**Background**

Families and first-time pilots want a small camera quadcopter that goes in a bag and costs little enough to crash. We need a folding one that sends live pictures to a phone and is flown in living rooms and calm, dry gardens.

**Goals**

- Fly for 0.11 h (6.6 minutes) on a charge, at about 15 W mean draw from one 3.7 V lithium cell. It must still climb when the cell is nearly flat.
- Weigh under 100 g ready to fly, with everything fitted, to stay below the strictest registration limit among our markets.
- Fold by hand, without removing anything, into a pouch 270 x 100 x 65 mm inside.
- Send a 640 x 480 picture. The view can be set anywhere from level to straight down; setting it before take-off is enough.
- Against a flat wall, from the side, ahead or behind, the aircraft should touch before a blade does.
- Let the user change the battery without tools.

**Constraints**

- 100,000 a year.
- Factory cost of at most €12, without controller and packaging.
- No payload beyond its own camera.
- Survive a 1 m drop onto a hard floor.
- Use from 0 to 40 °C, including damp summer air.
- Toy safety to EN 71-1 and EN 62115.
- We are a consumer-goods assembler with our own toolroom. Within a day's drive are board assemblers, die casters, spring and press shops, turning and milling shops, moulders of plastics and rubber, extruders, foam converters, sheet-metal shops, and makers of small motors, cells and fasteners.

## Design

**1. What the flight time asks of the rotors**

I size the lift for 90 g. The design mass is 78 g without guards, and guards add about 6 g. A budget by groups comes to 89 g, so I take the worse figure.

A 500 mAh cell holds 0.5 x 3.7 = 1.85 Wh. The brief uses 0.11 x 15 = 1.65 Wh, which leaves a tenth in hand.

Ideal hover power falls as rotor diameter grows. At 121 mm, four rotors need about 2.5 W in still-air theory, so 15 W allows for poor small blades, gears and brushes. Direct-driven 65 mm propellers are simpler, but need 121/65 = 1.9 times the power. That is 28 W and four minutes, so they lose.

The nose sets the upper limit. Seen from above, its corner lies about 61 mm from the front rotor axis, and the blades stop short of it at 60.5 mm.

**2. Two storeys of arms**

Folded side by side at one height, the arms would add a 19 mm pod on each side to an 88 mm width, and miss the 100 mm pouch. So they stack. The front arms' undersides stand 32 mm above the ground and the rear ones' 7 mm. A rear rotor, with its screw heads, rises 22.3 mm above its arm's underside and passes 2.7 mm below the front arm. The rear guards' ends pass just 0.4 mm below the front guards' rails, while the hinge's play can move them about 5 mm. Their cross bars must come lower, or the play shrink, before release.

The front arms fold back 119° and the rear ones forward 121°. The front legs stand in the rear guards' path, so they flip up on spring pins. The blades are first laid along the arms, with the rear rotors' outer blades swung aside. Then the legs flip up, the rear arms fold, the legs and blades go back, and the front arms fold last.

**3. A motor lying down**

An upright 16.5 mm motor with its pinion and two walls needs about 21 mm, against a pod of 15 mm. Two storeys of that add 12 mm to a 54 mm aircraft and break the 65 mm limit. The motor therefore lies in the arm. Its 9-tooth nylon pinion drives a 48-tooth acetal crown wheel, a ratio of 5.33.

- Need: 3.3 mN·m at the rotor, 4.1 at peak, so 0.77 at the motor before gear losses.
- Supply: a 3.7 V, 50,000 rpm motor gives about 0.71 mN·m per ampere, or 0.99 at 1.4 A before friction.
- Tooth load: 4.1 / 7.5 = 0.55 N on a 1 mm face.
- Lift: about 37 g a rotor at full throttle, 148 g in all, or 1.6 times the weight. At 3.2 V I expect 30 g each, still 1.3 times. Both are estimates to be tested.

The 1.5 mm steel shaft runs in two oiled bronze bushes, and its collar passes the lift to the upper one. Brushed motors need little more than a transistor and a diode each. Brushless ones last longer but need four three-phase drivers, for which the €12 leaves little room.

With firmware and the power button as the only stops, a hung processor would leave someone reaching between turning rotors for that button. So the flight board needs a watchdog timer, which isn't in the model yet. It must want a pulse from every pass of the control loop and, if none comes for 0.2 s, drop the power button's latch without the firmware. The processor then loses its supply, resistors hold the four motor transistors shut, and the motors stay off until the button is pressed again. This is to be tested by hanging the processor on purpose.

**4. Hinges that stay open**

The rotor's reaction turns each arm toward folding, with up to 4.1 mN·m. Two lobes on the arm's barrel ride over a steel leaf, 22 x 2.5 x 0.4 mm on a 20 mm span. Its stiffness is about 15 N/mm. At rest it is bowed 0.6 mm and pushes with 9 N on a 2.1 mm lever, so it holds about 19 mN·m before friction, over four times the need. As a lobe passes, the 1 mm bow stresses it to 6 x 193,000 x 0.4 x 1 / 20² = 1,160 MPa, so the 301 must be ordered in a temper that yields above that. The leaf stays bowed for life. A moulded finger would creep, so this piece is steel.

The ends of the shell's slots are the stops. The motor leads pass about 4.4 mm from the hinge axis. Folding moves them some 9 mm, which a loop in the fuselage takes up.

**5. Guards narrow enough to fold**

Full rings would keep every wall off the blades, but folded they would be over 180 mm wide. I use narrow loops that reach past the rotors along the arms. They protect the sides, not the front and back. The blades hang on free pivots, so one that strikes something swings back, and their edges are a blunt 0.7 mm. That softens a blow, but keeps neither a wall nor a child's face off the blades. Before release each loop needs a hinged bow that swings out round the blades ahead or behind and folds back along the arm. Its hinge, its catch and its room when folded are still to be worked out, since a rear rotor passes only 2.7 mm below the front arm. Pouch, weight and flight time must be checked again with the bows on, as the budget already takes 89 of the 90 g I sized the lift for.

**6. Camera and battery at opposite ends**

The camera head sits under the nose and turns 90° by hand between two cheeks. Rubber rings hold the angle and keys end the travel. A servo would add mass and cost for something set before take-off.

The battery slides into the tail and balances the nose. A thumb latch holds it. Full throttle draws 4 x 1.4 A plus about 0.4 A, or 6 A. The connector carries 7 A and the 20C cell 10 A. A blocked rotor stalls its motor at about 4.4 A, which makes 9 A in all, too much for the connector. The flight board must cut a stalled motor; nothing in the model does so.

**7. Thin plastic at 100,000 a year**

This volume pays for moulds, and there are 27 kinds of moulded piece.

- PP, 0.8 mm walls: shells, belly, battery case. It is lighter than ABS and flows into thin walls. Guards and blades are PP too, for toughness.
- PA6, 0.65 mm walls: arms and covers, which take the crash loads and grip the motors. Motor seats are 0.09 mm tight, so that they still grip when the nylon is damp.
- ABS for the camera halves, which are cemented; PC for the tinted visor.
- Hinge springs are stamped from 301 strip. Rotor shafts are cold headed and knurled.

Walls carry draft, and screw bosses are cored. The leg-pin holes need slides in the cover and leg moulds.

**Bought in**

- Motors, bushes, cell, battery connector, camera module, lights
- O-rings, leg pins, 36 tapping screws of 1.4 mm and six of 1.7 mm

**Building it**

1. Press bushes into arms and covers, wheels on shafts and pinions on motors. Pin the legs to the front covers.
2. Load each arm from below and close its cover with five screws.
3. Close the camera head round its module, and add rings and cheeks. Fit the Wi-Fi board in the belly, then slide the camera set in.
4. Screw the belly to the lower shell. Fit plug, visor, lights and flight board.
5. Set the arms on their posts, drop in the springs with the arms half folded, and solder the leads.
6. Close the upper shell with six screws from below.
7. Press on the rotors, snap on the guards and slide in the battery, whose lid is already welded on over cell and socket.

For service, two screws free a rotor's blades and a guard unsnaps. To reach a motor, the upper shell comes off first, then the arm and its cover, and the leads must be unsoldered from the flight board.

**Against the brief**

| Target | Verdict |
|---|---|
| 0.11 h at 15 W, 3.7 V | Enough energy on paper; to be tested |
| Climb on a low cell | To be tested |
| Under 100 g | Met on estimates of 84 to 89 g without the bows of section 5; to be weighed with them |
| Pouch 270 x 100 x 65 mm | Size met: about 237 x 88 x 54 mm with guards and the blades laid along the arms; to be checked with the bows. Folding clearance open (section 2) |
| 640 x 480, level to straight down | Met: 0 to 90° |
| Wall touches aircraft first | Met at the sides, by about 4 mm in front and 10 mm at the rear. Missed ahead and behind, where the blades lead the guards by 17 and 13 mm |
| Battery without tools | Met |
| No payload beyond its camera | Met |
| 1 m drop | To be tested |
| 0 to 40 °C, damp air | Motor grip to be tested, and the cell's output at 0 °C. Plain PP is brittle there, so an impact grade must be specified |
| EN 71-1, EN 62115 | To be tested once the bows, watchdog and stall cut-off are in |
| €12 | Not costed. Brushed motors, hand tilt and moulded pieces serve it |
| 100,000 a year | The processes suit it; mould cavities and assembly time are to be worked out |

A weak spot that I accept: separate moulds for all four arms and covers. Still open: unsealed gears and brushes wear, and the buyer must say how many flights they have to last.

A weak spot that I don't accept: the open blade discs fore and aft (section 5). The model doesn't have the cure yet: its guards are still loops without bows.

design.py (build123d, millimetres) builds the pieces and their assembly, and ends with product, the parts list, where each made piece names the folder of its shop programs. Its other words: bodies: what moves as one, the first standing still; joins: how the copies of a body hold; joints: a tree, each at 0 in the pose drawn; stops: copies that meet at the end of a range; couples: gears, screws, belts and cables; cables: drawn only; order: each copy with the way it comes from, and how far; show: about six seconds of the product at work; bends: pressed aside as the other moves; limbs: a latch, tab or flap that bends as part of its piece; yearly: how many are made in a year; spec: the ratings, loads, sizes and flows of such a product; drives: what moves each axis; tools: tool points with their payload; balances: it walks, flies, swims or balances. Part 1 of 2:

FILE: design.py
"""Folding camera quadcopter. The nose points to -y, the aircraft's left is +x, the feet stand on z = 0."""
from functools import cache
from math import acos, atan2, cos, degrees, dist, hypot, pi, radians, sin, tan

from build123d import *


# ---- Mouldings and screws. Shells of this kind are usually ABS; PP and nylon fill thinner walls and keep the mass down
WALL, ARM_WALL, PACK_WALL, HEAD_WALL = 0.8, 0.65, 0.8, 1.1
RIB = 0.8
DRAFT = tan(radians(0.6))
SMALL_SCREW, SMALL_LENGTH = 1.4, 4
SMALL_PILOT, SMALL_CLEAR, SMALL_WELL, SMALL_BOSS, SMALL_CUP = 1.1, 1.6, 3.0, 2.9, 4.6
BODY_SCREW, BODY_LENGTH = 1.7, 5
BODY_PILOT, BODY_CLEAR, BODY_WELL, BODY_BOSS = 1.35, 1.9, 3.4, 3.4
PILOT_DEPTH = 3.8
POST_D, POST_FLOOR, SPIGOT = 5.3, 1.2, 0.6  # the hollow posts that the shell screws pass

# ---- Fuselage. Outlines are the left half, from nose to tail; a lean is the inward slope of each edge
NOSE_SEAM, TAIL_SEAM, SEAM_Y = 42, 19.4, 11
NOSE = [(16.5, -75.6), (24, -66), (27.3, -48), (28.6, -24), (19.2, -8)]
NOSE_LEAN_DOWN = [0.68, 0.3, 0.14, 0.14, 0.02]
NOSE_LEAN_UP = [0.35, 0.25, 0.13, 0.13, 0.04]
NOSE_CORNER = 3
SHELF_Z, SHELF_Y, SHELF_SLOPE, SHELF_PAD = 34.3, -64, 0.055, 1.2
HULL = [(19, -12), (19, SEAM_Y), (17.5, 55)]
HOOD = [(19.2, 8), (18.8, SEAM_Y), (17.4, 50.5)]
HULL_Z, HULL_BEVEL, TAIL_LEAN_DOWN, TAIL_LEAN_UP = 8, 1.9, 0.53, 0.2
STEP = [(5.8, HULL_Z - 1), (5.5, 15), (-4, 15), (-8.4, 43)]  # y, z: where the hull ends and the belly begins
CROWN = [(-85, 44.5), (-65, 49.2), (-45, 51.8), (-25, 52.8), (-5, 52.5), (15, 51.5), (35, 49.9), (60, 47)]  # y, z of the ridge
CROWN_RADIUS, CROWN_EDGE = 106, 1.4
SPONSON = [(16.5, 15.5), (28, 22.3), (30.8, 42.5), (16.5, 49.3)]
SPONSON_Z, SPONSON_BEVEL, SPONSON_TOP, SPONSON_SLOPE = 6.8, 1.4, 27.4, 0.37
PEG_X, PEG_T, PEG_ROOT, PEG_FOOT = 16.7, 1.8, (35.7, 49), (41.5, 48.3)
NOSE_SCREW, NOSE_POST_TOP = (17.2, -64), 41.6
GRILLE_SLOTS, GRILLE_PITCH, GRILLE_W, GRILLE_Y = 7, 3.4, 2.4, (11.5, 35.5)
DRAIN, DRAIN_D, NOSE_VENT_D = (15.7, 8.2), 2, 1.6
SHELF_RECESS = (12.5, -60.3, -48.5, 0.4)  # half width, from, to, depth
SHELF_WINDOW = [(3.5, -46.5), (3.5, -42.5), (6.8, -42.5), (6.8, -38.5), (11.3, -38.5), (11.3, -16.5), (6.8, -16.5), (6.8, -9)]
WELL_X, WELL_Y = 15.3, -10.5
VISOR = [(14.6, 40.9), (17, 39.2), (21.8, 39), (23, 41), (23, 42.8), (21.8, 44)]  # x, z
VISOR_FLANGE = [(13.6, 40), (16.4, 38.3), (25, 38.3), (25, 44.5)]
VISOR_T, VISOR_SUNK, VISOR_BACK, VISOR_RIBS = 1.2, 0.3, -65, (-71.5, -72.3)
LIGHT = (11, -66.5, NOSE_SEAM)  # back of the flange
BUTTON_Y, BUTTON_D, BUTTON_TAB, BUTTON_GAP, BUTTON_PRESS = -10, 7, 9, 1, 2.1

# ---- Belly
BELLY_X, BELLY_Z, BELLY_FRONT, BELLY_BACK, BELLY_LEAN, BELLY_BEVEL = 16.5, 5, -43, 3.6, 0.21, (1.2, 2)
BELLY_SCREW, BELLY_INNER_SCREW = (13.7, 0), (6.4, -45.2)
VENTS, VENT_PITCH, VENT_W, VENT_Y = 6, 2.8, 1.9, (-39, 0)
SLITS, SLIT_PITCH, SLIT_SIZE, SLIT_FIRST = 4, 8.3, (5.6, 1.1), (11.8, -35.7)
PORTS, PORT_LENGTH, PORT_X = (-26.8, -14.2), 7, (14.6, 16.1)
EYE_Y, EYE_D, EYE_Z, EYE_PAD = -27.4, (9.6, 8), 2.5, 10.2
FLEX_NOTCH, FLEX_END = (7, 21), 13  # width and floor for the ribbon, and the slot that its wide end passes

# ---- Camera; its own origin is on the tilt axis
TILT_AT, TILT_RANGE = (0, -56.5, 19.5), 90
HEAD_W, HEAD_H, HEAD_CORNER, HEAD_FRONT, HEAD_BACK, HEAD_DRAFT = 19.4, 15.6, 3.2, 13, 6.5, tan(radians(1))
BEZEL, LENS_D, LENS_RING = (13.6, 10.8, 1), 8, 10.4
MODULE, MODULE_AT = (9, 3), 8.8
STUB_D, STUB_X, RING_D, RING_CORD = 4, 15.7, 2.5, 1
STOP_KEY, HEAD_PEG_X, HEAD_PEG_D = (2.2, 4.9), 7, 1.4
CHEEK_X, CHEEK_R, KNOB = (10.1, 12.8), 6.3, [(9.6, 14.4), (8, 17)]
CHEEK_NECK = 1.15

# ---- Arms. Their origin is under the rotor; x runs outward, y to the side they fold to
SWEEP = 31
ARMS = {
    "front": dict(hinge=(21.5, -31), z=32, length=77, height=12.5, neck=(5.7, 12.5), heading=-SWEEP, fold=119, bend=(47.5, 20, 59, 9), tip=22.2),
    "rear": dict(hinge=(23.5, 33.3), z=7, length=77, height=14, neck=(4.6, 12), heading=SWEEP, fold=121, bend=(52, 22, 52, 13), tip=24.2),
}
ARM_HALF, HINGE_OFFSET, KNEE = 5.9, 6.7, 12
BARREL_R, BARREL_HUB, HINGE_PLAY, END_PLAY = 6, 7.2, 0.2, 0.15
RAMP_X, RAMP_RUN, RAMP_SKEW = -53.5, 4.7, 0.5
POD_R, POD_H, POD_EDGE, POD_BEAD = 9.45, 15, 1, (-8.2, 6, 2)
EARS, EAR_H, EAR_TOP = [(-11.3, 6.8), (-11.3, -6.8), (10.1, 0)], 5.5, 10.3
MID_SCREW, NECK_SCREW, NECK_BOSS_H = (-35, 0), (-62.5, 0), 2.2
ARM_VENTS, ARM_VENT_Y, ARM_VENT_SIZE = (-15, -22.5), 2, (3.2, 2)
LEAF, LEAF_CORNER, LEAF_SPAN, LEAF_OFF, LEAF_DOWN = (22, 0.4, 2.5), 0.5, 20, 6, 1.8  # the hinge spring, so far inboard of the axis and under the neck's top
LOBE_R, LOBE_D, LOBE_PAST = 5.5, 3, 22
BRACE_T, BRACE_DOWN, BRACE_ANGLE = 0.7, 0.5, 120  # the braces of the spring's seats end so far under the neck, and meet the post at this angle
KNEE_WEB, KNEE_WEB_GAP = ((3.1, -15), (9.5, 5.6)), 2.2  # from the hinge's hub (radius, angle) to the knee (along, across); its height over the neck's underside
LEAD_WINDOW = (4.5, 1.5, (150, 195))  # radius, width, angles
LEG_PIN, LEG_PIN_D, LEG_PIN_LENGTH, LUG_Y, LUG_R = (-3.1, -2), 1, 12, (3, 4.6), 1.6
LEG_PIN_SPRING, LEG_PIN_WALL = 0.09, 0.2  # it presses in the lugs and brakes the leg
LEG_TOP, LEG_FOOT, LEG_FOLD = (0, 6, 6), (0.6, 4.2, 3.3), 100  # inner edge, web, half width

# ---- Rotor drive
GEAR_MODULE, PINION_TEETH, WHEEL_TEETH, PRESSURE, BACKLASH = 0.3, 9, 48, 20, 0.04
PINION_SHIFT, PINION_TIP = 0.3, 1.72  # the shift keeps the contact ratio over 1 with the wheel 0.1 high
RATIO = WHEEL_TEETH / PINION_TEETH
MOTOR_D, MOTOR_L, MOTOR_X, MOTOR_Z, MOTOR_SHAFT, MOTOR_REACH = 7, 16.5, -10.1, 6, 0.8, 4
PINION_L = 3.5
CRADLES, CRADLE_GRIP = (-12, -25.4), 0.09  # they still grip the can once the nylon is damp and warm
WHEEL_FACE, WHEEL_TIP, WHEEL_ROOT, WHEEL_WEB, WHEEL_HUB = (7, 8), 1.17, 1.85, (8.5, 9.3), (3.4, 7.6, 11.4)
WHEEL_SKIRT = 1.1  # where the hub ends, just over the lower bush, which it keeps in its seat
SHAFT_D, SHAFT_Z, COLLAR, SHAFT_NOSE = 1.5, (-1.9, 19.5), (2.6, 12.05), (1.4, 15.4)
BUSH_D, BUSH_L, BUSH_BORE, BUSH_Z, BUSH_BOSS = 3, 2, 1.54, (-1.2, 12.1), 4.8

# ---- Rotors
ROTOR_R, PIVOT_R, HUB_W, HUB_BOSS, HUB_POST = 60.5, 6.5, 6, 4.2, 2.9
HUB_Z = (16.9, 17.8, 20.4, 21.2)  # plate, blade eye and cap
BLADE_RANGE, BLADE_STOWED = (-132, 100), -100
EYE_OUT, BLADE_PLAY, BLADE_T, BLADE_EDGE, CAMBER = 5.6, 0.2, 0.95, 0.7, 0.05
BLADE = [  # radius, leading edge, trailing edge, pitch angle
    (11.5, 2.2, 3.6, 19), (12.6, 2.7, 6.4, 19), (14.5, 3.4, 8.3, 19), (17.5, 4.4, 8.9, 19), (21, 5.3, 8.7, 18.5), (25, 5.8, 8.3, 18),
    (31, 5.3, 7.7, 17), (39, 4.5, 7, 16), (47, 3.8, 6.2, 15), (54, 3.1, 5.5, 14), (ROTOR_R - 3.5, 2.8, 5.2, 13.5), (ROTOR_R - 1.5, 2.1, 4.5, 13), (ROTOR_R, 0.5, 2.9, 13)]

# ---- Guards
RAIL_W, RAIL_H, RAIL_Z, RAIL_ROOT, RAIL_YAW, RAIL_GROOVE, RAIL_RIBS = 2.6, 3.2, -0.4, (-2.5, 11.7), 2.7, (1, 2.3), (7, 33)
GUARD_PLAY, GUARD_WALL, GUARD_H, GUARD_FLANGE, GUARD_LIP, BRIDGE = 0.1, 0.8, 5, (11.3, 1.4), 8.9, (-8.7, -5.3)
GUARD_WRAP = -6.6  # how far back the collar reaches round the pod
GRIP, BARB = (16, 6.6, 6.7), 0.7  # reach, width, top

# ---- Battery
PACK = [(6, -3), (13.6, 4.5), (13.6, 54.9)]
PACK_Z, PACK_SEAM, PACK_PLAY = 9.7, 19.9, 0.2
CELL, CELL_AT = (25, 40, 8), (0, 27, 11.7)
LATCH_X, LATCH_Y, LATCH_SLIT, LATCH_BARB, LATCH_LIFT = (8.9, 11.3), (35, 48.3), 1, (46.8, 0.85), 5.5
THUMB = [(2.6, 40.4), (4.8, 42), (4.8, 44.4), (8.3, 45.8), (8.3, LATCH_Y[1])]
PLUG, PLUG_Z, PLUG_BARB, FINGER_Y, BLADE_PITCH = (7, 4, 4), 11.5, 0.4, (-4.9, -7.2), 2.5
FENCE, FENCE_H = [(2.2, -3.05), (6.15, -3.05), (13.8, 4.4), (13.8, 15)], 4.5  # round the pack's nose; it takes the push that seats the pack
FENCE_SILL = 12.2  # the fence runs on under the plug's blades, and the ribs of the plug's seat butt on it

# ---- Boards
VOLTS, MOTOR_AMPS = 3.7, 1.4  # at full throttle: 6400 rpm and 37 g of thrust a rotor; it hovers on 0.85 A
BOARD_T, BOARD_HOLE, BOARD_CORNER = 0.8, 1.7, 1.5
FLIGHT_SIZE, FLIGHT_AT, FLIGHT_POSTS = (24, 44), (0, -22, 41.5), [(9.3, -19), (-9.3, 8), (-9.3, -19), (9.3, 8)]  # two screws, two rests
WIFI_SIZE, WIFI_AT, WIFI_POSTS = (24, 26), (0, -26.5, 10), [(9.6, -10.3), (-9.6, 10.3), (-9.6, -10.3), (9.6, 10.3)]
SWITCH_H, BAROMETER, FOAM, FOAM_WINDOW, FOAM_CORNER = 2.1, (-7.5, 1.5), (5.2, 5, 2), (2.8, 2.6), 0.8
FLIGHT_PADS = {  # wire holes, from the board's middle; plus first
    "battery": [(1.5, 19.6), (-1.5, 19.6)], "front left": [(10.2, -5), (10.2, -7.2)], "front right": [(-10.2, -5), (-10.2, -7.2)],
    "rear left": [(8, 19.8), (10.2, 19.8)], "rear right": [(-8, 19.8), (-10.2, 19.8)], "left light": [(5.6, -20.2), (3.6, -20.2)], "right light": [(-3.6, -20.2), (-5.6, -20.2)],
    "link": [(10.2, -2), (10.2, 0), (10.2, 2), (10.2, 4)], "aerial": [(0, -20.2)]}
WIFI_PADS = {"link": [(10.2, -2), (10.2, 0), (10.2, 2), (10.2, 4)], "aerial": [(-10.2, 5)], "camera": [(-2, -8.2)]}
LEAD_D = 0.6


# ---- Outlines and features
def belt(wheels, z=0, on=Plane.XY):
    """A face like a belt laid anticlockwise round wheels (x, y, r); r is 0 at a sharp corner and negative in a hollow one."""
    spans, edges = [], []
    for (x0, y0, r0), (x1, y1, r1) in zip(wheels, wheels[1:] + wheels[:1]):
        a = atan2(y1 - y0, x1 - x0) - acos((r0 - r1) / hypot(x1 - x0, y1 - y0))
        spans.append((Vector(x0 + r0 * cos(a), y0 + r0 * sin(a), z), Vector(x1 + r1 * cos(a), y1 + r1 * sin(a), z)))
    for (a, b), (c, _) in zip(spans, spans[1:] + spans[:1]):
        edges.append(Edge.make_line(a, b))
        if (c - b).length > 1e-6:
            edges.append(Edge.make_tangent_arc(b, b - a, c))
    return on * Face(Wire(edges))


def crossing(a, b, c, first, second):
    """Where the edges ab and bc meet once they are moved to their left by first and second."""
    (px, py), (qx, qy) = [((s[1] - e[1]) / dist(s, e), (e[0] - s[0]) / dist(s, e)) for s, e in ((a, b), (b, c))]
    turn = px * qy - py * qx
    return b[0] + (first * qy - second * py) / turn, b[1] + (second * px - first * qx) / turn


def inset(points, by):
    by = by if isinstance(by, list) else [by] * len(points)
    return [crossing(points[k - 1], p, points[(k + 1) % len(points)], by[k - 1], by[k]) for k, p in enumerate(points)]


def plan(points, z=0, by=0, r=0, on=Plane.XY):
    """A face inside the anticlockwise points, drawn in by so much (or a list, edge by edge), with corners of radius r."""
    points, wheels = inset(points, by), []
    for k, b in enumerate(points):
        a, c = points[k - 1], points[(k + 1) % len(points)]
        bend = (r[k] if isinstance(r, list) else r) * (1 if (b[0] - a[0]) * (c[1] - b[1]) > (b[1] - a[1]) * (c[0] - b[0]) else -1)
        wheels.append((*crossing(a, b, c, bend, bend), bend))
    return belt(wheels, z, on)


def tower(sections, mode=Mode.ADD):
    """A ruled loft through like sections whose straight edges are parallel, with truly flat sides."""
    sides = [Face(Wire.make_polygon([a @ 0, a @ 1, b @ 1, b @ 0])) if a.geom_type == GeomType.LINE else Face.make_surface_from_curves(a, b)
             for low, high in zip(sections, sections[1:]) for a, b in zip(low.edges(), high.edges())]
    add(Solid(Shell([sections[0], *sides, sections[-1]])).fix(), mode=mode)


def whole(half):
    return half + [(-x, y) for x, y in reversed(half)]


def leans(half):
    """The leans of whole(half), from those of the front, the edges of one side, and the back."""
    return half[1:] + half[-2::-1]


def drawn_in(slopes, height, wall):
    return [s * height + wall * hypot(1, s) for s in slopes]


def oblong(x0, x1, y0, y1):
    (x0, x1), (y0, y1) = sorted((x0, x1)), sorted((y0, y1))
    return [(x0, y0), (x1, y0), (x1, y1), (x0, y1)]


def pair(point):
    return [(point[0], point[1]), (-point[0], point[1])]


def polar(centre, r, angle):
    return centre[0] + r * cos(radians(angle)), centre[1] + r * sin(radians(angle))


def block(points, root, tip, mode=Mode.ADD, r=0, draft=DRAFT, on=Plane.XY):
    """A rib, pad or pocket that has its size at the tip and widens to its root."""
    tower([plan(points, root, -draft * abs(tip - root), r, on), plan(points, tip, 0, r, on)], mode=mode)


def slab(points, z0, z1, mode=Mode.ADD, r=0, on=Plane.XY):
    extrude(plan(points, z0, 0, r, on), amount=z1 - z0, dir=on.z_dir, mode=mode)


def rib(a, b, root, tip, t=RIB):
    nx, ny = (a[1] - b[1]) / dist(a, b) * t / 2, (b[0] - a[0]) / dist(a, b) * t / 2
    block([(a[0] - nx, a[1] - ny), (b[0] - nx, b[1] - ny), (b[0] + nx, b[1] + ny), (a[0] + nx, a[1] + ny)], root, tip)


def boss(places, d, root, tip, mode=Mode.ADD, draft=DRAFT, on=Plane.XY):
    """Round bosses or cored holes of diameter d at the tip, which widen to the root."""
    way, high = on.z_dir * (1 if tip > root else -1), abs(tip - root)
    seats = [Plane(on.from_local_coords((x, y, root)), x_dir=on.x_dir, z_dir=way) for x, y in places]
    add([Solid.make_cone(d / 2 + draft * high, d / 2, high, s) if draft else Solid.make_cylinder(d / 2, high, s) for s in seats], mode=mode)


def hole(places, d, z0, z1, on=Plane.XY):
    boss(places, d, z0, z1, Mode.SUBTRACT, 0, on)


def lead_in(places, d, mouth, way, size=0.3, on=Plane.XY):
    boss(places, d - 0.2, mouth, mouth + way * (size + 0.1), Mode.SUBTRACT, 1, on)


ALONG_Y = Plane((0, 0, 0), x_dir=(1, 0, 0), z_dir=(0, -1, 0))  # sketch x, z; heights run toward -y
ALONG_X = Plane.YZ  # sketch y, z


def shelf_z(y):
    return SHELF_Z - SHELF_SLOPE * (y - SHELF_Y)


def belly_front(z):
    return BELLY_FRONT - BELLY_LEAN * (z - BELLY_Z)


def arm_place(end, side, fold=0):
    """Where an arm stands (side 1 is the left), and its hand: 1 if it folds anticlockwise."""
    a = ARMS[end]
    hand = side if end == "front" else -side
    heading = a["heading"] if side > 0 else 180 - a["heading"]
    return Location((side * a["hinge"][0], a["hinge"][1], a["z"]), (0, 0, heading + hand * fold)) * Location((a["length"], -hand * HINGE_OFFSET, 0)), hand


def on_arm(end, side, x, y, z=0, fold=0):
    place, hand = arm_place(end, side, fold)
    return tuple((place * Location((x, hand * y, z))).position)


# ---- Fuselage bodies; wall gives the room inside
@cache
def under_shelf(wall=0):
    with BuildPart() as below:
        slab([(-90, 0), (10, 0), (10, shelf_z(10) + wall), (-90, shelf_z(-90) + wall)], -40, 40, on=ALONG_X)
    return below.part


@cache
def above_seam():
    with BuildPart() as above:
        slab([(-120, NOSE_SEAM), (SEAM_Y, NOSE_SEAM), (SEAM_Y + 1, TAIL_SEAM), (120, TAIL_SEAM), (120, 90), (-120, 90)], -70, 70, on=ALONG_X)
    return above.part


def nose_section(z, wall):
    slopes = leans((NOSE_LEAN_DOWN if z <= NOSE_SEAM else NOSE_LEAN_UP) + [0])
    by = drawn_in(slopes, abs(z - NOSE_SEAM), wall)
    by[len(NOSE) - 1] = -2 - 2 * wall
    return by


@cache
def lower_body(wall=0):
    top, past = NOSE_SEAM + 1, 1 if wall else 0
    hull, sides = whole(HULL), leans([0, DRAFT, DRAFT, TAIL_LEAN_DOWN])
    bevels = leans([0, HULL_BEVEL, HULL_BEVEL, 0])
    corner = [0, 0, 2 - wall, 2 - wall, 0, 0]
    with BuildPart() as body:
        tower([plan(hull, HULL_Z + wall, [a + b * (1 - 0.3 * wall) for a, b in zip(drawn_in(sides, TAIL_SEAM - HULL_Z - wall, wall), bevels)], corner),
              plan(hull, HULL_Z + HULL_BEVEL + 0.42 * wall, drawn_in(sides, TAIL_SEAM - HULL_Z - HULL_BEVEL - 0.42 * wall, wall), corner),
              plan(hull, top + past, drawn_in(sides, TAIL_SEAM - top - past, wall), corner)])
        slab(inset([(-30, 0), (STEP[0][0], 0), *STEP[1:3], (STEP[3][0] - 1, STEP[3][1] + 6.4), (-30, 50)], -wall), -30, 30, Mode.SUBTRACT, on=ALONG_X)
        with BuildPart() as nose:
            corners = [NOSE_CORNER - wall] * (len(NOSE) - 1) + [0]
            tower([plan(whole(NOSE), z, [b - s * max(z - NOSE_SEAM, 0) for b, s in zip(nose_section(min(z, NOSE_SEAM), wall), leans(NOSE_LEAN_DOWN + [0]))], corners + corners[::-1]) for z in (30, top + past)])
            add(under_shelf(wall), mode=Mode.SUBTRACT)
        with BuildPart() as sponson:
            bevel, corners = [SPONSON_BEVEL * (1 - 0.3 * wall)] * 3 + [0], [0, 2 - wall, 2 - wall, 0]
            rise = SPONSON_Z + SPONSON_BEVEL + 0.42 * wall
            tower([plan(SPONSON, SPONSON_Z + wall, [b + wall + DRAFT * (TAIL_SEAM - rise) for b in bevel], corners),
                  plan(SPONSON, rise, wall + DRAFT * (TAIL_SEAM - rise), corners), plan(SPONSON, TAIL_SEAM + 1, wall - DRAFT, corners)])
            if wall:
                block(oblong(14, SPONSON[0][0] + 3, SPONSON[0][1] + 2 + wall, SPONSON[3][1] - 2 - wall), TAIL_SEAM + 1, HULL_Z + wall)
            mirror(about=Plane.YZ)
    return body.part


@cache
def crown(wall=0):
    """All that lies under the domed top."""
    half = 40
    drop = CROWN_RADIUS - (CROWN_RADIUS ** 2 - half ** 2) ** 0.5
    sections = []
    for y, z in CROWN:
        a, b, top = Vector(-half, y, z - wall - drop), Vector(half, y, z - wall - drop), Vector(0, y, z - wall)
        sections.append(Wire([Edge.make_three_point_arc(a, top, b), *Wire.make_polygon([b, (half, y, 0), (-half, y, 0), a], close=False).edges()]))
    return Solid.make_loft(sections)


@cache
def upper_body(wall=0):
    outline, slopes = whole(NOSE + HOOD), leans(NOSE_LEAN_UP + [DRAFT, DRAFT, DRAFT, TAIL_LEAN_UP])
    corners = [NOSE_CORNER - wall] * (len(NOSE) - 1) + [2 + wall, 6 - wall, 6 + wall, 2 - wall]
    low = TAIL_SEAM - (2 if wall else 1)
    with BuildPart() as body:
        tower([plan(outline, z, drawn_in(slopes, z - NOSE_SEAM, wall), corners + corners[::-1]) for z in (low, 55)])
        add(crown(wall), mode=Mode.INTERSECT)
        fillet(max(body.faces(), key=lambda f: f.area * (f.center().Z > NOSE_SEAM)).edges(), CROWN_EDGE - wall)
        with BuildPart() as sponson:
            root = SPONSON[0][0]
            tower([plan(SPONSON, z, [wall + 0.04 * (z - TAIL_SEAM)] * 3 + [-1], [0, 2 - wall, 2 - wall, 0]) for z in (low + 0.5, 30)])
            slab([(10, SPONSON_TOP - 1.07 * wall + SPONSON_SLOPE * (root - 10)), (40, SPONSON_TOP - 1.07 * wall - SPONSON_SLOPE * (40 - root)), (40, 40), (10, 40)], -60, 0, Mode.SUBTRACT, on=ALONG_Y)
            mirror(about=Plane.YZ)
    return body.part


def arm_slot(end, side):
    """The opening that an arm sweeps; its two ends are the stops."""
    a, half = ARMS[end], ARM_HALF - 0.03
    hinge = (-a["length"], HINGE_OFFSET)
    opened = [polar(hinge, BARREL_R, 235), (hinge[0] + KNEE - 0.4, -half), (hinge[0] + 30, -half)]
    folded = [(hinge[0] + 30, half), (hinge[0] + 3, half)]
    points = [on_arm(end, side, *p)[:2] for p in opened] + [on_arm(end, side, hinge[0] + 35, 0, fold=a["fold"] / 2)[:2]] + [on_arm(end, side, *p, fold=a["fold"])[:2] for p in folded]
    return points[::arm_place(end, side)[1]]


def neck_z(end):
    return [ARMS[end]["z"] + z for z in ARMS[end]["neck"]]


def leaf_place(end):
    """The middle of the left hinge spring's lower edge, on the face that the lobes press."""
    x, y = ARMS[end]["hinge"]
    return x - LEAF_OFF, y, neck_z(end)[1] - LEAF_DOWN - LEAF[2]


def shell_posts():
    """Each pair of shell screws, with the height where the two shells meet at it."""
    return [(NOSE_SCREW, NOSE_POST_TOP - SPIGOT)] + [(a["hinge"], neck_z(end)[1] + END_PLAY - SPIGOT) for end, a in ARMS.items()]


def board_posts(at, posts):
    return [(at[0] + x, at[1] + y) for x, y in posts]


def visor_opening(mode=Mode.SUBTRACT, by=0):
    extrude(plan(whole(VISOR), -VISOR_BACK, by, 1.2, ALONG_Y), amount=15, dir=(0, -1, 0), mode=mode)


@cache
def lower_wells():
    """The screw wells, cored from below."""
    with BuildPart() as wells:
        for place, z in shell_posts():
            boss(pair(place), BODY_WELL, 0 if place[1] > 0 else 30, z - POST_FLOOR)
    return wells.part


@cache
def battery_well():
    with BuildPart() as well:
        block(oblong(-WELL_X, WELL_X, WELL_Y, STEP[0][0] + 2), NOSE_SEAM + 5, HULL_Z + WALL)
    return well.part


@cache
def lower_notches():
    """The arms' slots, the visor's opening and the battery's mouth, all open to the rim."""
    with BuildPart() as notches:
        for end in ARMS:
            for side in (1, -1):
                block(arm_slot(end, side), NOSE_SEAM + 1 if end == "front" else TAIL_SEAM + 1, neck_z(end)[0] - 0.3)
        visor_opening(Mode.ADD)
        block(oblong(-PACK[2][0] - PACK_PLAY, PACK[2][0] + PACK_PLAY, 45, 60), TAIL_SEAM + 1, HULL_Z + WALL)
    return notches.part


@cache
def upper_notches():
    with BuildPart() as notches:
        for side in (1, -1):
            block(arm_slot("front", side), NOSE_SEAM - 1, neck_z("front")[1] + 0.4)
        visor_opening(Mode.ADD)
        slab(oblong(-PACK[2][0] - PACK_PLAY - 0.1, PACK[2][0] + PACK_PLAY + 0.1, 50, 60), TAIL_SEAM - 1, PACK_SEAM + PACK_WALL + PACK_PLAY)
    return notches.part


@cache
def make_lower_shell():
    floor, deck = HULL_Z + WALL, shelf_z(-30)
    with BuildPart() as shell:
        # Features that stand on the floor, trimmed to the middle of the wall
        for end, a in ARMS.items():
            low, high = neck_z(end)
            root = deck - 1 if end == "front" else SPONSON_Z
            boss(pair(a["hinge"]), BARREL_HUB - 0.2, root, low - END_PLAY / 3)
            # The hinge spring's seats: back rest, end wall, ledge and keeper
            (x, y, z), half = leaf_place(end), LEAF[0] / 2 + 0.25
            back, top, inner = x - LEAF[1] - 0.05, z + LEAF[2], PACK[2][0] + PACK_PLAY if end == "rear" else FLIGHT_SIZE[0] / 2 + 0.4
            for side, way in ((1, 1), (1, -1), (-1, 1), (-1, -1)):
                block(oblong(side * (back - 1), side * back, y + way * LEAF_SPAN / 2, y + way * (half + 0.5)), root, top - 0.1)
                block(oblong(side * inner, side * (x + 0.9), y + way * half, y + way * (half + 1)), root, top)
                block(oblong(side * (back - 0.5), side * (x + 0.7), y + way * (LEAF_SPAN / 2 + 0.2), y + way * (half + 0.4)), root, z)
                boss([(side * (x + 0.75), y + way * (LEAF_SPAN / 2 - 2))], 1.2, root, top - 1)
                # Two braces under the arm tie each seat to the side wall and to the hinge post
                post_x, post_y = polar(a["hinge"], BARREL_HUB / 2 - 0.6, way * BRACE_ANGLE)
                rib((side * x, y + way * (half + 0.5)), (side * 40, y + way * (half + 0.5)), root, low - BRACE_DOWN, BRACE_T)
                rib((side * (x + 0.2), y + way * (half - 0.4)), (side * post_x, post_y), root, low - BRACE_DOWN, BRACE_T)
        boss(pair(NOSE_SCREW), POST_D, deck, NOSE_POST_TOP)
        boss(board_posts(FLIGHT_AT, FLIGHT_POSTS[:2]), SMALL_BOSS, deck - 2, FLIGHT_AT[2])
        boss(board_posts(FLIGHT_AT, FLIGHT_POSTS[2:]), 2, deck - 2, FLIGHT_AT[2])
        boss(pair(BELLY_INNER_SCREW), SMALL_WELL + 0.4, deck, shelf_z(BELLY_INNER_SCREW[1]) + SHELF_PAD)
        for x, y in pair(LIGHT):  # cradles for the lights
            rib((x - 2.5, y - 1.6), (x + 2.5, y - 1.6), deck, LIGHT[2])
            rib((x - 2, y + 0.6), (x + 2, y + 0.6), deck, LIGHT[2] - 0.6)
        rib((0, VISOR_RIBS[0]), (0, VISOR_RIBS[0] + 2), deck, NOSE_SEAM - 0.5)
        block(oblong(-SHELF_RECESS[0] - WALL, SHELF_RECESS[0] + WALL, SHELF_RECESS[1] - WALL, SHELF_RECESS[2] + WALL), deck, shelf_z(SHELF_RECESS[1]) + SHELF_RECESS[3] + WALL)
        add(lower_body(WALL / 2), mode=Mode.INTERSECT)
        with BuildPart(mode=Mode.PRIVATE) as skin:
            add(lower_body())
            add(lower_body(WALL), mode=Mode.SUBTRACT)
            add([above_seam(), battery_well(), lower_notches()], mode=Mode.SUBTRACT)
        add(skin.part)
        for end, a in ARMS.items():  # the arms' journals
            low, high = neck_z(end)
            boss(pair(a["hinge"]), POST_D - 0.15, low - 1, high + END_PLAY)
        # Battery bay: floor tongue, rails, fence and latch ridges
        face = PACK[0][1] - 0.05 - WALL
        slab(whole([(5.5, WELL_Y), (5.5, -5), (7, -4.4), (9.5, -2), (WELL_X, -2), (WELL_X, STEP[0][0] + 1)]), HULL_Z, floor)
        boss(pair(BELLY_SCREW), SMALL_BOSS, floor - 0.2, HULL_Z + PILOT_DEPTH)
        behind = [*(crossing(*FENCE[k:k + 3], -WALL + 0.05, -WALL + 0.05) for k in (0, 1)), (FENCE[3][0] + WALL - 0.05, FENCE[3][1])]
        block(whole(behind + FENCE[:0:-1]), floor - 0.2, floor + FENCE_H)
        block(oblong(-FENCE[0][0], FENCE[0][0], face - 0.5, FENCE[0][1] + 0.5), floor + FENCE_H + 1, FENCE_SILL, Mode.SUBTRACT)
        for side in (1, -1):
            slab(oblong(side * 15.4, side * (SPONSON[0][0] + 0.5), SPONSON[0][1] + 2, PEG_ROOT[0] + 1), HULL_Z, floor - 0.1)
            slab(oblong(side * 12.2, side * 13.1, 5, 48), floor - 0.2, PACK_Z - 0.05)
            slab(oblong(side * LATCH_X[0], side * LATCH_X[1], LATCH_BARB[0] + 0.3, LATCH_BARB[0] + 1.6), floor - 0.2, PACK_Z - 0.05)
            # The plug snaps in between two fingers, whose barbs are cored through the floor
            x, top, (near, far) = PLUG[0] / 2 + 0.1, PLUG_Z + PLUG[2] + 0.1, FINGER_Y
            finger = [(x - PLUG_BARB - 0.1, floor - 0.2), (x + WALL + 0.15, floor - 0.2), (x + WALL, top + 1.2), (x, top + 1.2), (x - PLUG_BARB - 0.1, top + 0.3)]
            window = [(x - 1.1, HULL_Z - 1), (x + 0.09, HULL_Z - 1), (x, top), (x - 1, top)]
            for outline, mode in ((finger, Mode.ADD), (window, Mode.SUBTRACT)):
                slab([(side * px, pz) for px, pz in outline][::side], -near, -far, mode, on=ALONG_Y)
            block(oblong(side * 1.4, side * 2.2, WELL_Y + 0.1, face - PLUG[1] - 0.5), floor - 0.2, PLUG_Z + 2.4)
        block(oblong(-2.4, 2.4, face - PLUG[1] - 0.05 - WALL, face - PLUG[1] - 0.05), floor - 0.2, PLUG_Z + PLUG[2] - 1)
        for x, _ in pair((1.8, 0)):
            block(oblong(x - RIB / 2, x + RIB / 2, face - PLUG[1] - 0.4, face + 0.4), floor - 0.2, PLUG_Z)
        for x, _ in pair((PEG_X, 0)):  # the rear feet
            root = oblong(x - PEG_T / 2, x + PEG_T / 2, *PEG_ROOT)
            tower([plan(oblong(x - PEG_T / 2 + 0.15, x + PEG_T / 2 - 0.15, *PEG_FOOT), 0, 0, 0.5), plan(root, SPONSON_Z + 0.5, 0, 0.5), plan(root, floor + 0.3, 0, 0.5)])
        # Openings
        with BuildSketch(Plane.XY.offset(HULL_Z - 1)):
            with Locations((0, sum(GRILLE_Y) / 2)), GridLocations(GRILLE_PITCH, 1, GRILLE_SLOTS, 1):
                RectangleRounded(GRILLE_W, GRILLE_Y[1] - GRILLE_Y[0], 0.4)
            with Locations(pair(DRAIN)):
                Circle(DRAIN_D / 2)
            with Locations((0, GRILLE_Y[0] - 3)):
                SlotOverall(4.4, 2.4)
        extrude(amount=WALL + 1.2, mode=Mode.SUBTRACT)
        slab(inset(whole(THUMB[:-1] + [(THUMB[-1][0], 60)]), -0.3), HULL_Z - 1, floor + 0.2, Mode.SUBTRACT)
        slab(whole(SHELF_WINDOW), deck - 3, deck + 3, Mode.SUBTRACT, 1)
        add(shelf_recess(), mode=Mode.SUBTRACT)
        hole([(0, NOSE_SCREW[1])], NOSE_VENT_D, deck, deck + 5)
        hole(pair(BELLY_INNER_SCREW), SMALL_CLEAR, deck - 1, deck + 5)
        add(lower_wells(), mode=Mode.SUBTRACT)
        for place, z in shell_posts():
            hole(pair(place), BODY_CLEAR, z - 2, z + 1)
            hole(pair(place), BODY_BOSS + 0.15, z, z + 2)
        hole(pair(BELLY_SCREW), SMALL_PILOT, HULL_Z - 1, HULL_Z + PILOT_DEPTH + 1)
        hole(board_posts(FLIGHT_AT, FLIGHT_POSTS[:2]), SMALL_PILOT, FLIGHT_AT[2] - PILOT_DEPTH, FLIGHT_AT[2] + 1)
        hole([(x, LIGHT[2]) for x, _ in pair(LIGHT)], 3, -LIGHT[1] + 0.9, -LIGHT[1] + 2.4, ALONG_Y)
    return shell.part


@cache
def shelf_recess():
    with BuildPart() as recess:
        slab(oblong(-SHELF_RECESS[0], SHELF_RECESS[0], *SHELF_RECESS[1:3]), 30, shelf_z(SHELF_RECESS[1]) + SHELF_RECESS[3])
    return recess.part


@cache
def upper_pilots():
    with BuildPart() as pilots:
        for place, z in shell_posts():
            boss(pair(place), BODY_PILOT, z - 1, z + BODY_LENGTH - POST_FLOOR + 0.6, draft=0)
    return pilots.part


@cache
def make_upper_shell():
    with BuildPart() as shell:
        for place, z in shell_posts():
            boss(pair(place), BODY_BOSS, 55 if place[1] < 0 else 28, z)
        for end, a in ARMS.items():  # ribs that keep the arms down on their posts
            for x, y in pair(a["hinge"]):
                rib((x, y - BARREL_HUB / 2 + 0.2), (x, y + BARREL_HUB / 2 - 0.2), 55 if end == "front" else 28, neck_z(end)[1] + END_PLAY + 0.02)
            x, y, z = leaf_place(end)  # and the hinge springs in their seats
            for side, way in ((1, 1), (1, -1), (-1, 1), (-1, -1)):
                rib((side * (x - 1.2), y + way * (LEAF_SPAN / 2 + 0.4)), (side * (x + 1), y + way * (LEAF_SPAN / 2 + 0.4)), 55, z + LEAF[2] + 0.25)
        for x, y in pair(LIGHT):
            rib((x - 2.5, y - 1.6), (x + 2.5, y - 1.6), 50, LIGHT[2])
        y = ARMS["rear"]["hinge"][1] - LEAF_SPAN / 2 - 0.4
        for side in (1, -1):  # two of these reach over the battery and keep it down
            rib((side * 12.8, y), (side * 19, y), 55, PACK_SEAM + PACK_WALL + PACK_PLAY)
        boss([(0, BUTTON_Y)], 2, 53, FLIGHT_AT[2] + BOARD_T + SWITCH_H + 0.25)
        rib((0, VISOR_RIBS[1]), (0, VISOR_RIBS[1] + 2), 50, NOSE_SEAM + 1)
        add(upper_body(WALL / 2), mode=Mode.INTERSECT)
        with BuildPart(mode=Mode.PRIVATE) as skin:
            add(upper_body())
            add(upper_body(WALL), mode=Mode.SUBTRACT)
            add(above_seam(), mode=Mode.INTERSECT)
            add(upper_notches(), mode=Mode.SUBTRACT)
        add(skin.part)
        with BuildSketch(Plane.XY.offset(49)):  # the slot round the power button's tab
            for grow, mode in ((BUTTON_GAP, Mode.ADD), (0, Mode.SUBTRACT)):
                half = BUTTON_D / 2 + grow
                add(plan(oblong(-half, half, BUTTON_Y - half, BUTTON_Y + BUTTON_TAB), r=[1 + grow, 1 + grow, 0, 0]), mode=mode)
        extrude(amount=6, mode=Mode.SUBTRACT)
        add(upper_pilots(), mode=Mode.SUBTRACT)
        hole([(x, LIGHT[2]) for x, _ in pair(LIGHT)], 3, -LIGHT[1] + 0.9, -LIGHT[1] + 2.4, ALONG_Y)
    return shell.part


@cache
def nose_core(wall):
    """The nose, so far under its skin."""
    corners = [NOSE_CORNER - wall] * (len(NOSE) - 1) + [0]
    with BuildPart() as nose:
        tower([plan(whole(NOSE), z, nose_section(z, wall), corners + corners[::-1]) for z in (36, NOSE_SEAM, 47)])
    return nose.part


def visor_layer(outer, inner):
    return nose_core(outer) - nose_core(inner)


@cache
def make_visor():
    with BuildPart() as visor:
        add(visor_layer(VISOR_SUNK, WALL + 0.5))
        visor_opening(Mode.INTERSECT, 0.1)
        with BuildPart():
            add(visor_layer(WALL + 0.1, WALL + 0.1 + VISOR_T))
            slab(whole(VISOR_FLANGE), -VISOR_BACK - 2, 80, Mode.INTERSECT, on=ALONG_Y)
    return visor.part


@cache
def belly_body(wall=0):
    outline, slopes = oblong(-BELLY_X, BELLY_X, BELLY_FRONT, BELLY_BACK), [BELLY_LEAN, DRAFT, 0.5, DRAFT]
    (run, rise), corners = BELLY_BEVEL, [1.3 - wall, 1.3 - wall, 0, 0]
    levels = [(wall, run * (1 - 0.45 * wall / WALL)), (rise + 0.3 * wall, 0), (32 + wall, 0)]
    with BuildPart() as body:
        tower([plan(outline, BELLY_Z + h, [b + bevel * (k % 2) for k, b in enumerate(drawn_in(slopes, -h, wall))], corners) for h, bevel in levels])
    return body.part


@cache
def behind_belly():
    """All that lies above and behind the belly's rim."""
    rim = [(-90, shelf_z(-90)), (-6.6, shelf_z(-6.6)), (STEP[2][0] - 0.1, STEP[2][1] - 0.1), (STEP[1][0] - 0.1, STEP[1][1] - 0.1), (STEP[1][0] + 0.1, HULL_Z), (60, HULL_Z)]
    with BuildPart() as behind:
        slab(rim + [(60, 80), (-90, 80)], -60, 60, on=ALONG_X)
    return behind.part


@cache
def belly_notches():
    """For the cheeks, the camera's cable and the battery."""
    with BuildPart() as notches:
        for side in (1, -1):
            block(oblong(side * (CHEEK_X[0] - 0.05), side * (CHEEK_X[0] + CHEEK_NECK + 0.05), -52, -42), 36, TILT_AT[2] - CHEEK_R)
        block(oblong(-FLEX_NOTCH[0] / 2, FLEX_NOTCH[0] / 2, -52, -42), 36, FLEX_NOTCH[1])
        block(oblong(WALL - BELLY_X - 0.1, BELLY_X - WALL + 0.1, BELLY_BACK - 0.5, 12), 16, HULL_Z)
    return notches.part


@cache
def make_belly():
    floor = BELLY_Z + WALL
    with BuildPart() as belly:
        boss(pair(BELLY_INNER_SCREW), SMALL_BOSS, BELLY_Z, 35)
        boss(pair(BELLY_SCREW), SMALL_CUP, BELLY_Z, HULL_Z)
        boss(board_posts(WIFI_AT, WIFI_POSTS[:2]), SMALL_BOSS, BELLY_Z, WIFI_AT[2])
        boss(board_posts(WIFI_AT, WIFI_POSTS[2:]), 2, BELLY_Z, WIFI_AT[2])
        add(belly_body(WALL / 2), mode=Mode.INTERSECT)
        add(belly_body() - belly_body(WALL))
        add(behind_belly(), mode=Mode.SUBTRACT)
        with BuildSketch(Plane.XY.offset(BELLY_Z - 1)):
            with Locations((0, sum(VENT_Y) / 2)), GridLocations(VENT_PITCH, 1, VENTS, 1):
                SlotOverall(VENT_Y[1] - VENT_Y[0], VENT_W, rotation=90)
            with Locations((0, EYE_Y)):
                Rectangle(EYE_PAD + 0.8, EYE_PAD, mode=Mode.SUBTRACT)
            with Locations([(x, y + k * SLIT_PITCH) for x, y in pair(SLIT_FIRST) for k in range(SLITS)]):
                SlotOverall(*SLIT_SIZE, rotation=90)
            with Locations([place for y in PORTS for place in pair((sum(PORT_X) / 2, y))]):
                Rectangle(PORT_X[1] - PORT_X[0], PORT_LENGTH)
        extrude(amount=WALL + 1.1, mode=Mode.SUBTRACT)
        for y in PORTS:
            for side in (1, -1):
                slab(oblong(side * PORT_X[0], side * (BELLY_X - WALL + 0.02), y - PORT_LENGTH / 2, y + PORT_LENGTH / 2), BELLY_Z, BELLY_Z + 2.6, Mode.SUBTRACT)
        # The blank for a downward lens
        taper = (EYE_D[0] - EYE_D[1]) / 2 / (BELLY_Z - EYE_Z)
        boss([(0, EYE_Y)], EYE_D[1], BELLY_Z, EYE_Z, draft=taper)
        boss([(0, EYE_Y)], EYE_D[1] - 1.2, floor, EYE_Z + WALL + 0.3, Mode.SUBTRACT, taper)
        hole([(0, EYE_Y)], EYE_D[1] - 2, EYE_Z, EYE_Z + 0.3)
        add(belly_notches(), mode=Mode.SUBTRACT)
        hole(pair(BELLY_SCREW), SMALL_WELL, BELLY_Z - 1, HULL_Z - WALL)
        hole(pair(BELLY_SCREW), SMALL_CLEAR, BELLY_Z, HULL_Z)
        hole(pair(BELLY_INNER_SCREW), SMALL_PILOT, shelf_z(BELLY_INNER_SCREW[1]) - PILOT_DEPTH, 36)
        hole(board_posts(WIFI_AT, WIFI_POSTS[:2]), SMALL_PILOT, WIFI_AT[2] - PILOT_DEPTH, WIFI_AT[2])
    return belly.part


# ---- Camera
@cache
def cheek_hollows():
    """The stub's socket, the stop key's sector and a pocket that evens the wall."""
    y, z = TILT_AT[1:]
    low, deep = z - CHEEK_R + HEAD_WALL, CHEEK_X[1] - HEAD_WALL
    with BuildPart() as hollows:
        boss([(y, z)], STUB_D + 0.15, CHEEK_X[0], KNOB[1][1] - HEAD_WALL, on=ALONG_X)
        boss([(y, z)], STUB_D, CHEEK_X[0], CHEEK_X[0] + 0.35, draft=1, on=ALONG_X)
        with BuildSketch(ALONG_X.offset(CHEEK_X[0])):
            half, reach = STOP_KEY[0] / 2 + 0.02, STOP_KEY[1] + 0.25
            with Locations((y, z)):
                Circle(reach)
            add(plan(oblong(y - 2 * reach, y + half, z - half, z + 2 * reach)), mode=Mode.INTERSECT)
        extrude(amount=deep - CHEEK_X[0])
        slab([(y - 2.4, low + 0.4), (belly_front(low) - 1.3, low), (belly_front(z + 6.5) - 1.3, z + 6.5), (y + 3.3, z + 4.6), (y + 3.3, z - 3.2), (y - 2.4, z - 3.3)], CHEEK_X[0], deep, r=0.5, on=ALONG_X)
    return hollows.part


@cache
def make_cheek_left():
    y, z = TILT_AT[1:]
    low, top = z - CHEEK_R, shelf_z(-48) - 0.1
    front, back = (lambda h: belly_front(h) - 0.08), (lambda h: belly_front(h) + WALL + 0.12)
    with BuildPart() as cheek:
        outline = [(y, z, CHEEK_R), (back(low) + HEAD_WALL, low, 0), (back(top) + HEAD_WALL, top, 0), (front(top) - HEAD_WALL, top, 0), (y + 4.2, z + CHEEK_R + 3.6, -3.4)]
        extrude(belt(outline, CHEEK_X[0], ALONG_X), amount=CHEEK_X[1] - CHEEK_X[0], dir=(1, 0, 0))
        slab([(front(0), 0), (back(0), 0), (back(40), 40), (front(40), 40)], CHEEK_X[0] + CHEEK_NECK, 20, Mode.SUBTRACT, on=ALONG_X)
        for d, x in KNOB:
            boss([(y, z)], d, CHEEK_X[1] - 0.2, x, on=ALONG_X)
        chamfer(cheek.faces().sort_by(Axis.X)[-1].edges(), 0.3)
        add(cheek_hollows(), mode=Mode.SUBTRACT)
    return cheek.part


def make_cheek_right():
    with BuildPart() as cheek:
        add(make_cheek_left().mirror(Plane.YZ))
    return cheek.part


def head_section(at, by, shrink=0):
    w, h, c = HEAD_W / 2, HEAD_H / 2 - shrink, HEAD_CORNER
    return plan(whole([(w - c, -h), (w, c - h), (w, h - c), (w - c, h)]), at, by, max(2.2 - by, 0.6), ALONG_Y)


@cache
def make_camera_front():
    slope, face = HEAD_DRAFT, HEAD_FRONT - BEZEL[2]
    with BuildPart() as front:
        loft([head_section(0, 0), head_section(HEAD_FRONT - 0.5, slope * HEAD_FRONT), head_section(HEAD_FRONT, slope * HEAD_FRONT + 0.5)], ruled=True)
        loft([head_section(0, HEAD_WALL), head_section(face - HEAD_WALL, HEAD_WALL + slope * face)], ruled=True, mode=Mode.SUBTRACT)
        slab(oblong(-BEZEL[0] / 2, BEZEL[0] / 2, -BEZEL[1] / 2, BEZEL[1] / 2), face, HEAD_FRONT, Mode.SUBTRACT, 2.4, ALONG_Y)
        boss([(0, 0)], LENS_RING, face - 0.2, HEAD_FRONT - 0.3, draft=0, on=ALONG_Y)
        boss([(0, 0)], LENS_RING, face - 0.2, MODULE_AT, draft=0, on=ALONG_Y)
        boss([(0, 0)], LENS_D + 0.1, MODULE_AT, HEAD_FRONT, Mode.SUBTRACT, on=ALONG_Y)
        boss(pair((HEAD_PEG_X, 0)), HEAD_PEG_D + 2.2, face - 0.5, 5, on=ALONG_Y)
        for side in (1, -1):  # ribs that square the module
            block(oblong(side * (MODULE[0] / 2 + 0.1), side * (HEAD_PEG_X - 1), -0.6, 0.6), face - 0.5, MODULE_AT - 2, on=ALONG_Y)
        hole(pair((HEAD_PEG_X, 0)), HEAD_PEG_D, 5, 8, ALONG_Y)
        for side in (1, -1):
            hole([(0, 0)], STUB_D + 0.1, side * (HEAD_W / 2 - 2), side * HEAD_W, ALONG_X)
            slab(oblong(side * (HEAD_W / 2 - 2), side * HEAD_W, -STOP_KEY[0] / 2 - 0.05, 0), 0, STOP_KEY[1] + 0.05, Mode.SUBTRACT)
    return front.part


@cache
def head_back_body(wall=0):
    rows = [(0, 0), (-2.5, 0.5), (wall - HEAD_BACK, 3 - 0.42 * wall)]
    with BuildPart() as body:
        loft([head_section(at, wall - 0.03 * at, shrink) for at, shrink in rows], ruled=True)
    return body.part


@cache
def make_camera_back():
    inner = HEAD_W / 2 - HEAD_WALL
    with BuildPart() as back:
        add(head_back_body())
        add(head_back_body(HEAD_WALL), mode=Mode.SUBTRACT)
        for side in (1, -1):
            boss([(0, 0)], STUB_D, side * (inner + 0.1), side * (STUB_X - RING_CORD - 0.2), draft=0, on=ALONG_X)
            boss([(0, 0)], RING_D, side * (STUB_X - 2), side * STUB_X, draft=0, on=ALONG_X)
            key = [(-STOP_KEY[0] / 2, 0), (STOP_KEY[0] / 2, 0), (STOP_KEY[0] / 2, STOP_KEY[1] - 0.05), (-STOP_KEY[0] / 2, STOP_KEY[1] - 0.05)]
            slab(key, side * (inner + 0.1), side * (CHEEK_X[1] - HEAD_WALL - 0.2), on=ALONG_X)
        # Pegs that locate the cemented halves, and a rib that holds the module forward
        boss(pair((HEAD_PEG_X, 0)), HEAD_PEG_D + 0.7, 0.4 - HEAD_BACK, 5, on=ALONG_Y)
        boss(pair((HEAD_PEG_X, 0)), HEAD_PEG_D - 0.1, 4.5, 7.5, draft=0, on=ALONG_Y)
        block(oblong(-2.5, 2.5, -1.5, -0.3), 0.4 - HEAD_BACK, MODULE_AT - MODULE[1], on=ALONG_Y)
        slab(oblong(-FLEX_END / 2, FLEX_END / 2, 1.3, 2.5), -HEAD_BACK - 1, 1.5 - HEAD_BACK, Mode.SUBTRACT, on=ALONG_Y)
    return back.part


def make_camera_module():
    with BuildPart() as module:
        slab(oblong(-MODULE[0] / 2, MODULE[0] / 2, -MODULE[0] / 2, MODULE[0] / 2), MODULE_AT - MODULE[1], MODULE_AT, on=ALONG_Y)
        boss([(0, 0)], LENS_D, MODULE_AT, HEAD_FRONT - 0.5, draft=0, on=ALONG_Y)
        boss([(0, 0)], 4, HEAD_FRONT - 0.5, HEAD_FRONT - 1.3, Mode.SUBTRACT, 1.6, ALONG_Y)
        with Locations((0, 3.8 - HEAD_FRONT, 0)):
            Sphere(3.1)
    return module.part


def make_friction_ring():
    with BuildPart() as ring:
        Torus((RING_D + RING_CORD) / 2, RING_CORD / 2)
    return ring.part


# ---- Arms
def arm_outline(end, z, by):
    x, half = -ARMS[end]["length"], ARM_HALF - by
    return belt([(0, -half, 0), (0, half, 0), (x + KNEE - 1, ARM_HALF + 3, -3 - by), (x, HINGE_OFFSET, BARREL_R - by), (x + KNEE + 1, 3 - ARM_HALF, 3 - by)], z)


def ramp(low, high, x=RAMP_X, run=RAMP_RUN, to=-40):
    """A body under (or over) a face that steps from low to high along the skewed ramp."""
    points = [(60, low), (x, low), (x - run, high), (-140, high), (-140, to), (60, to)]
    profile = Face(Wire.make_polygon([(px - 40 * RAMP_SKEW, -40, pz) for px, pz in points]))
    return Solid.extrude(profile, (80 * RAMP_SKEW, 80, 0))


def under_arm(end, lift=0):
    return ramp(lift, ARMS[end]["neck"][0] + lift, RAMP_X + 0.45 * lift)


@cache
def arm_body(end, wall=0):
    a = ARMS[end]
    low, (_, neck) = -1 - wall, a["neck"]
    with BuildPart() as body:
        loft([arm_outline(end, z, wall + DRAFT * z) for z in (low, a["height"] - wall)], ruled=True)
        if neck < a["height"]:
            add(ramp(a["height"] + 1 - wall, neck - wall, RAMP_X - 4 + 0.4 * wall, 3, 40), mode=Mode.SUBTRACT)
        with BuildPart() as pod:
            boss([(0, 0)], 2 * (POD_R - wall - DRAFT * POD_H), low, POD_H - wall)
            if not wall:
                fillet(pod.faces().sort_by(Axis.Z)[-1].edges(), POD_EDGE)
    return body.part


def arm_screws(end):
    """Each cover screw, with the height where cover and arm meet at it."""
    return [(place, EAR_H) for place in EARS + [MID_SCREW]] + [(NECK_SCREW, ARMS[end]["neck"][0] + NECK_BOSS_H)]


@cache
def ear_room():
    with BuildPart() as room:
        boss(EARS, SMALL_CUP + 0.15, -1, EAR_H)
    return room.part

@cache
def arm_shell(end):
    a = ARMS[end]
    hinge, (neck_low, neck_top), roof = (-a["length"], HINGE_OFFSET), a["neck"], a["height"] - ARM_WALL / 2
    with BuildPart() as arm:
        add(arm_body(end))
        boss([(POD_BEAD[0], y) for y, _ in pair((POD_BEAD[1], 0))], POD_BEAD[2], -1, a["height"] + 0.4 if end == "front" else a["height"] - 0.3)
        boss(EARS, SMALL_BOSS - 0.1, EAR_H - 1, EAR_TOP)
        # Two lobes: the hinge spring snaps the arm open behind one and shut behind the other
        lobes = [polar(hinge, LOBE_R, 180 + SWEEP + angle) for angle in (-LOBE_PAST, LOBE_PAST - a["fold"])]
        boss(lobes, LOBE_D - 0.06, neck_low, neck_top - 1.2)
        boss(lobes, LOBE_D - 1.86, neck_top - 1.2, neck_top - 0.3, draft=1)
        add([arm_body(end, ARM_WALL), under_arm(end), ear_room()], mode=Mode.SUBTRACT)
        boss([MID_SCREW], SMALL_BOSS, roof, EAR_H)
        boss([NECK_SCREW], SMALL_BOSS, neck_top - ARM_WALL / 2, neck_low + NECK_BOSS_H)
        # Upper bearing seat and motor cradles
        boss([(0, 0)], BUSH_BOSS, POD_H - ARM_WALL / 2, BUSH_Z[1] + 0.1)
        hole([(0, 0)], BUSH_D - 0.04, BUSH_Z[1], BUSH_Z[1] + BUSH_L)
        lead_in([(0, 0)], BUSH_D - 0.04, BUSH_Z[1] + 0.1, 1, 0.2)
        hole([(0, 0)], SHAFT_D + 0.5, BUSH_Z[1], POD_H)
        for x in CRADLES:
            rib((x, 0.6 - ARM_HALF), (x, ARM_HALF - 0.6), roof, MOTOR_Z + 0.6)
        hole([(0, MOTOR_Z)], MOTOR_D - CRADLE_GRIP, MOTOR_X - MOTOR_L, MOTOR_X, ALONG_X)
        # Hinge hub with its web, and the window for the leads
        radius, width, (first, last) = LEAD_WINDOW
        with BuildSketch(Plane.XY.offset(neck_top - 2 * ARM_WALL)):
            SlotArc(Edge.make_three_point_arc(*(polar(hinge, radius, angle) for angle in (first, (first + last) / 2, last))), width)
        extrude(amount=3 * ARM_WALL, mode=Mode.SUBTRACT)
        rib(polar(hinge, 3, 245), polar(hinge, BARREL_R - 0.4, 245), neck_top - ARM_WALL / 2, neck_low + 0.2)
        # A web across the knee keeps the arm from twisting under the rotor's lift; the leads pass below it
        at_hub, (along, across) = KNEE_WEB
        rib(polar(hinge, *at_hub), (hinge[0] + along, across), neck_top - ARM_WALL / 2, neck_low + KNEE_WEB_GAP, ARM_WALL)
        boss([hinge], BARREL_HUB - 0.15, neck_top, neck_low)
        boss([hinge], POST_D + HINGE_PLAY - 0.1, neck_low, neck_top, Mode.SUBTRACT)
        lead_in([hinge], POST_D + HINGE_PLAY + 0.05, neck_low, 1, 0.2)
        for place, z in arm_screws(end):
            hole([place], SMALL_PILOT, z - 0.1, z + PILOT_DEPTH)
    return arm.part


@cache
def cover_wells(end):
    with BuildPart() as wells:
        for place, z in arm_screws(end):
            boss([place], SMALL_WELL - 0.1, -1, z - ARM_WALL)
    return wells.part


@cache
def arm_cover(end):
    a, play = ARMS[end], ARM_WALL + 0.12
    with BuildPart() as cover:
        extrude(arm_outline(end, 0, play + 0.05), amount=a["neck"][0] + ARM_WALL, dir=(0, 0, 1))
        boss([(0, 0)], 2 * (POD_R - play), 0, ARM_WALL, draft=0)
        slab(oblong(-90, KNEE / 2 - a["length"], -20, 20), -1, 20, Mode.SUBTRACT)
        add(under_arm(end, ARM_WALL), mode=Mode.INTERSECT)
        for place, z in arm_screws(end):
            boss([place], SMALL_CUP - 0.1, 0, z)
        add(under_arm(end), mode=Mode.SUBTRACT)
        # Motor cradles and end stops
        for x in CRADLES:
            rib((x, -3.9), (x, 3.9), ARM_WALL / 2, MOTOR_Z - 0.6)
        for x in (MOTOR_X + RIB / 2 + 0.08, MOTOR_X - MOTOR_L - RIB / 2 - 0.08):
            rib((x, -2), (x, 2), ARM_WALL / 2, MOTOR_Z - 2.2)
        hole([(0, MOTOR_Z)], MOTOR_D - CRADLE_GRIP, MOTOR_X - MOTOR_L, MOTOR_X, ALONG_X)
        # Lower bearing boss, and the leg's lugs
        boss([(0, 0)], BUSH_BOSS, ARM_WALL / 2, SHAFT_Z[0] - 0.1 - ARM_WALL, draft=0.02)
        hole([(0, 0)], BUSH_D - 0.04, BUSH_Z[0], ARM_WALL)
        lead_in([(0, 0)], BUSH_D - 0.04, ARM_WALL, -1, 0.2)
        hole([(0, 0)], SHAFT_D + 0.4, SHAFT_Z[0] - 0.1, 0)
        for y in (LUG_Y[0], -LUG_Y[1]):
            lug = belt([(*LEG_PIN, LUG_R), (LEG_PIN[0] + LUG_R + 0.2, 0.4, 0), (LEG_PIN[0] - LUG_R - 0.2, 0.4, 0)], y, ALONG_Y)
            extrude(lug, amount=LUG_Y[1] - LUG_Y[0], dir=(0, -1, 0))
        hole([LEG_PIN], LEG_PIN_D, -LUG_Y[1], -LUG_Y[0], ALONG_Y)
        hole([LEG_PIN], LEG_PIN_D, LUG_Y[0], LUG_Y[1], ALONG_Y)
        with BuildSketch(Plane.XY.offset(-1)):
            with Locations([(x, y) for x in ARM_VENTS for y in (ARM_VENT_Y, -ARM_VENT_Y)]):
                SlotOverall(*ARM_VENT_SIZE)
        extrude(amount=ARM_WALL + 1.1, mode=Mode.SUBTRACT)
        add(cover_wells(end), mode=Mode.SUBTRACT)
        for place, z in arm_screws(end):
            hole([place], SMALL_CLEAR, z - 2, z)
    return cover.part


def handed(part, hand):
    with BuildPart() as piece:
        add(part if hand > 0 else part.mirror(Plane.XZ))
    return piece.part


def make_front_left_arm():
    return handed(arm_shell("front"), 1)


def make_front_right_arm():
    return handed(arm_shell("front"), -1)


def make_rear_left_arm():
    return handed(arm_shell("rear"), -1)


def make_rear_right_arm():
    return handed(arm_shell("rear"), 1)


def make_front_left_cover():
    return handed(arm_cover("front"), 1)


def make_front_right_cover():
    return handed(arm_cover("front"), -1)


def make_rear_left_cover():
    return handed(arm_cover("rear"), -1)


def make_rear_right_cover():
    return handed(arm_cover("rear"), 1)


@cache
def leg_body(wall=0):
    foot, past = -ARMS["front"]["z"], 1 if wall else 0
    sections = []
    for z in (foot + wall, past):
        web, half = (low + (high - low) * (z - foot) / -foot - wall for low, high in zip(LEG_FOOT[1:], LEG_TOP[1:]))
        r = 0.62 * (half + wall) - wall
        sections.append(plan(oblong(-7 - past - 0.03 * z - 1, web, -half, half), z, 0, [0, r, r, 0]))
    with BuildPart() as body:
        tower(sections)
    return body.part
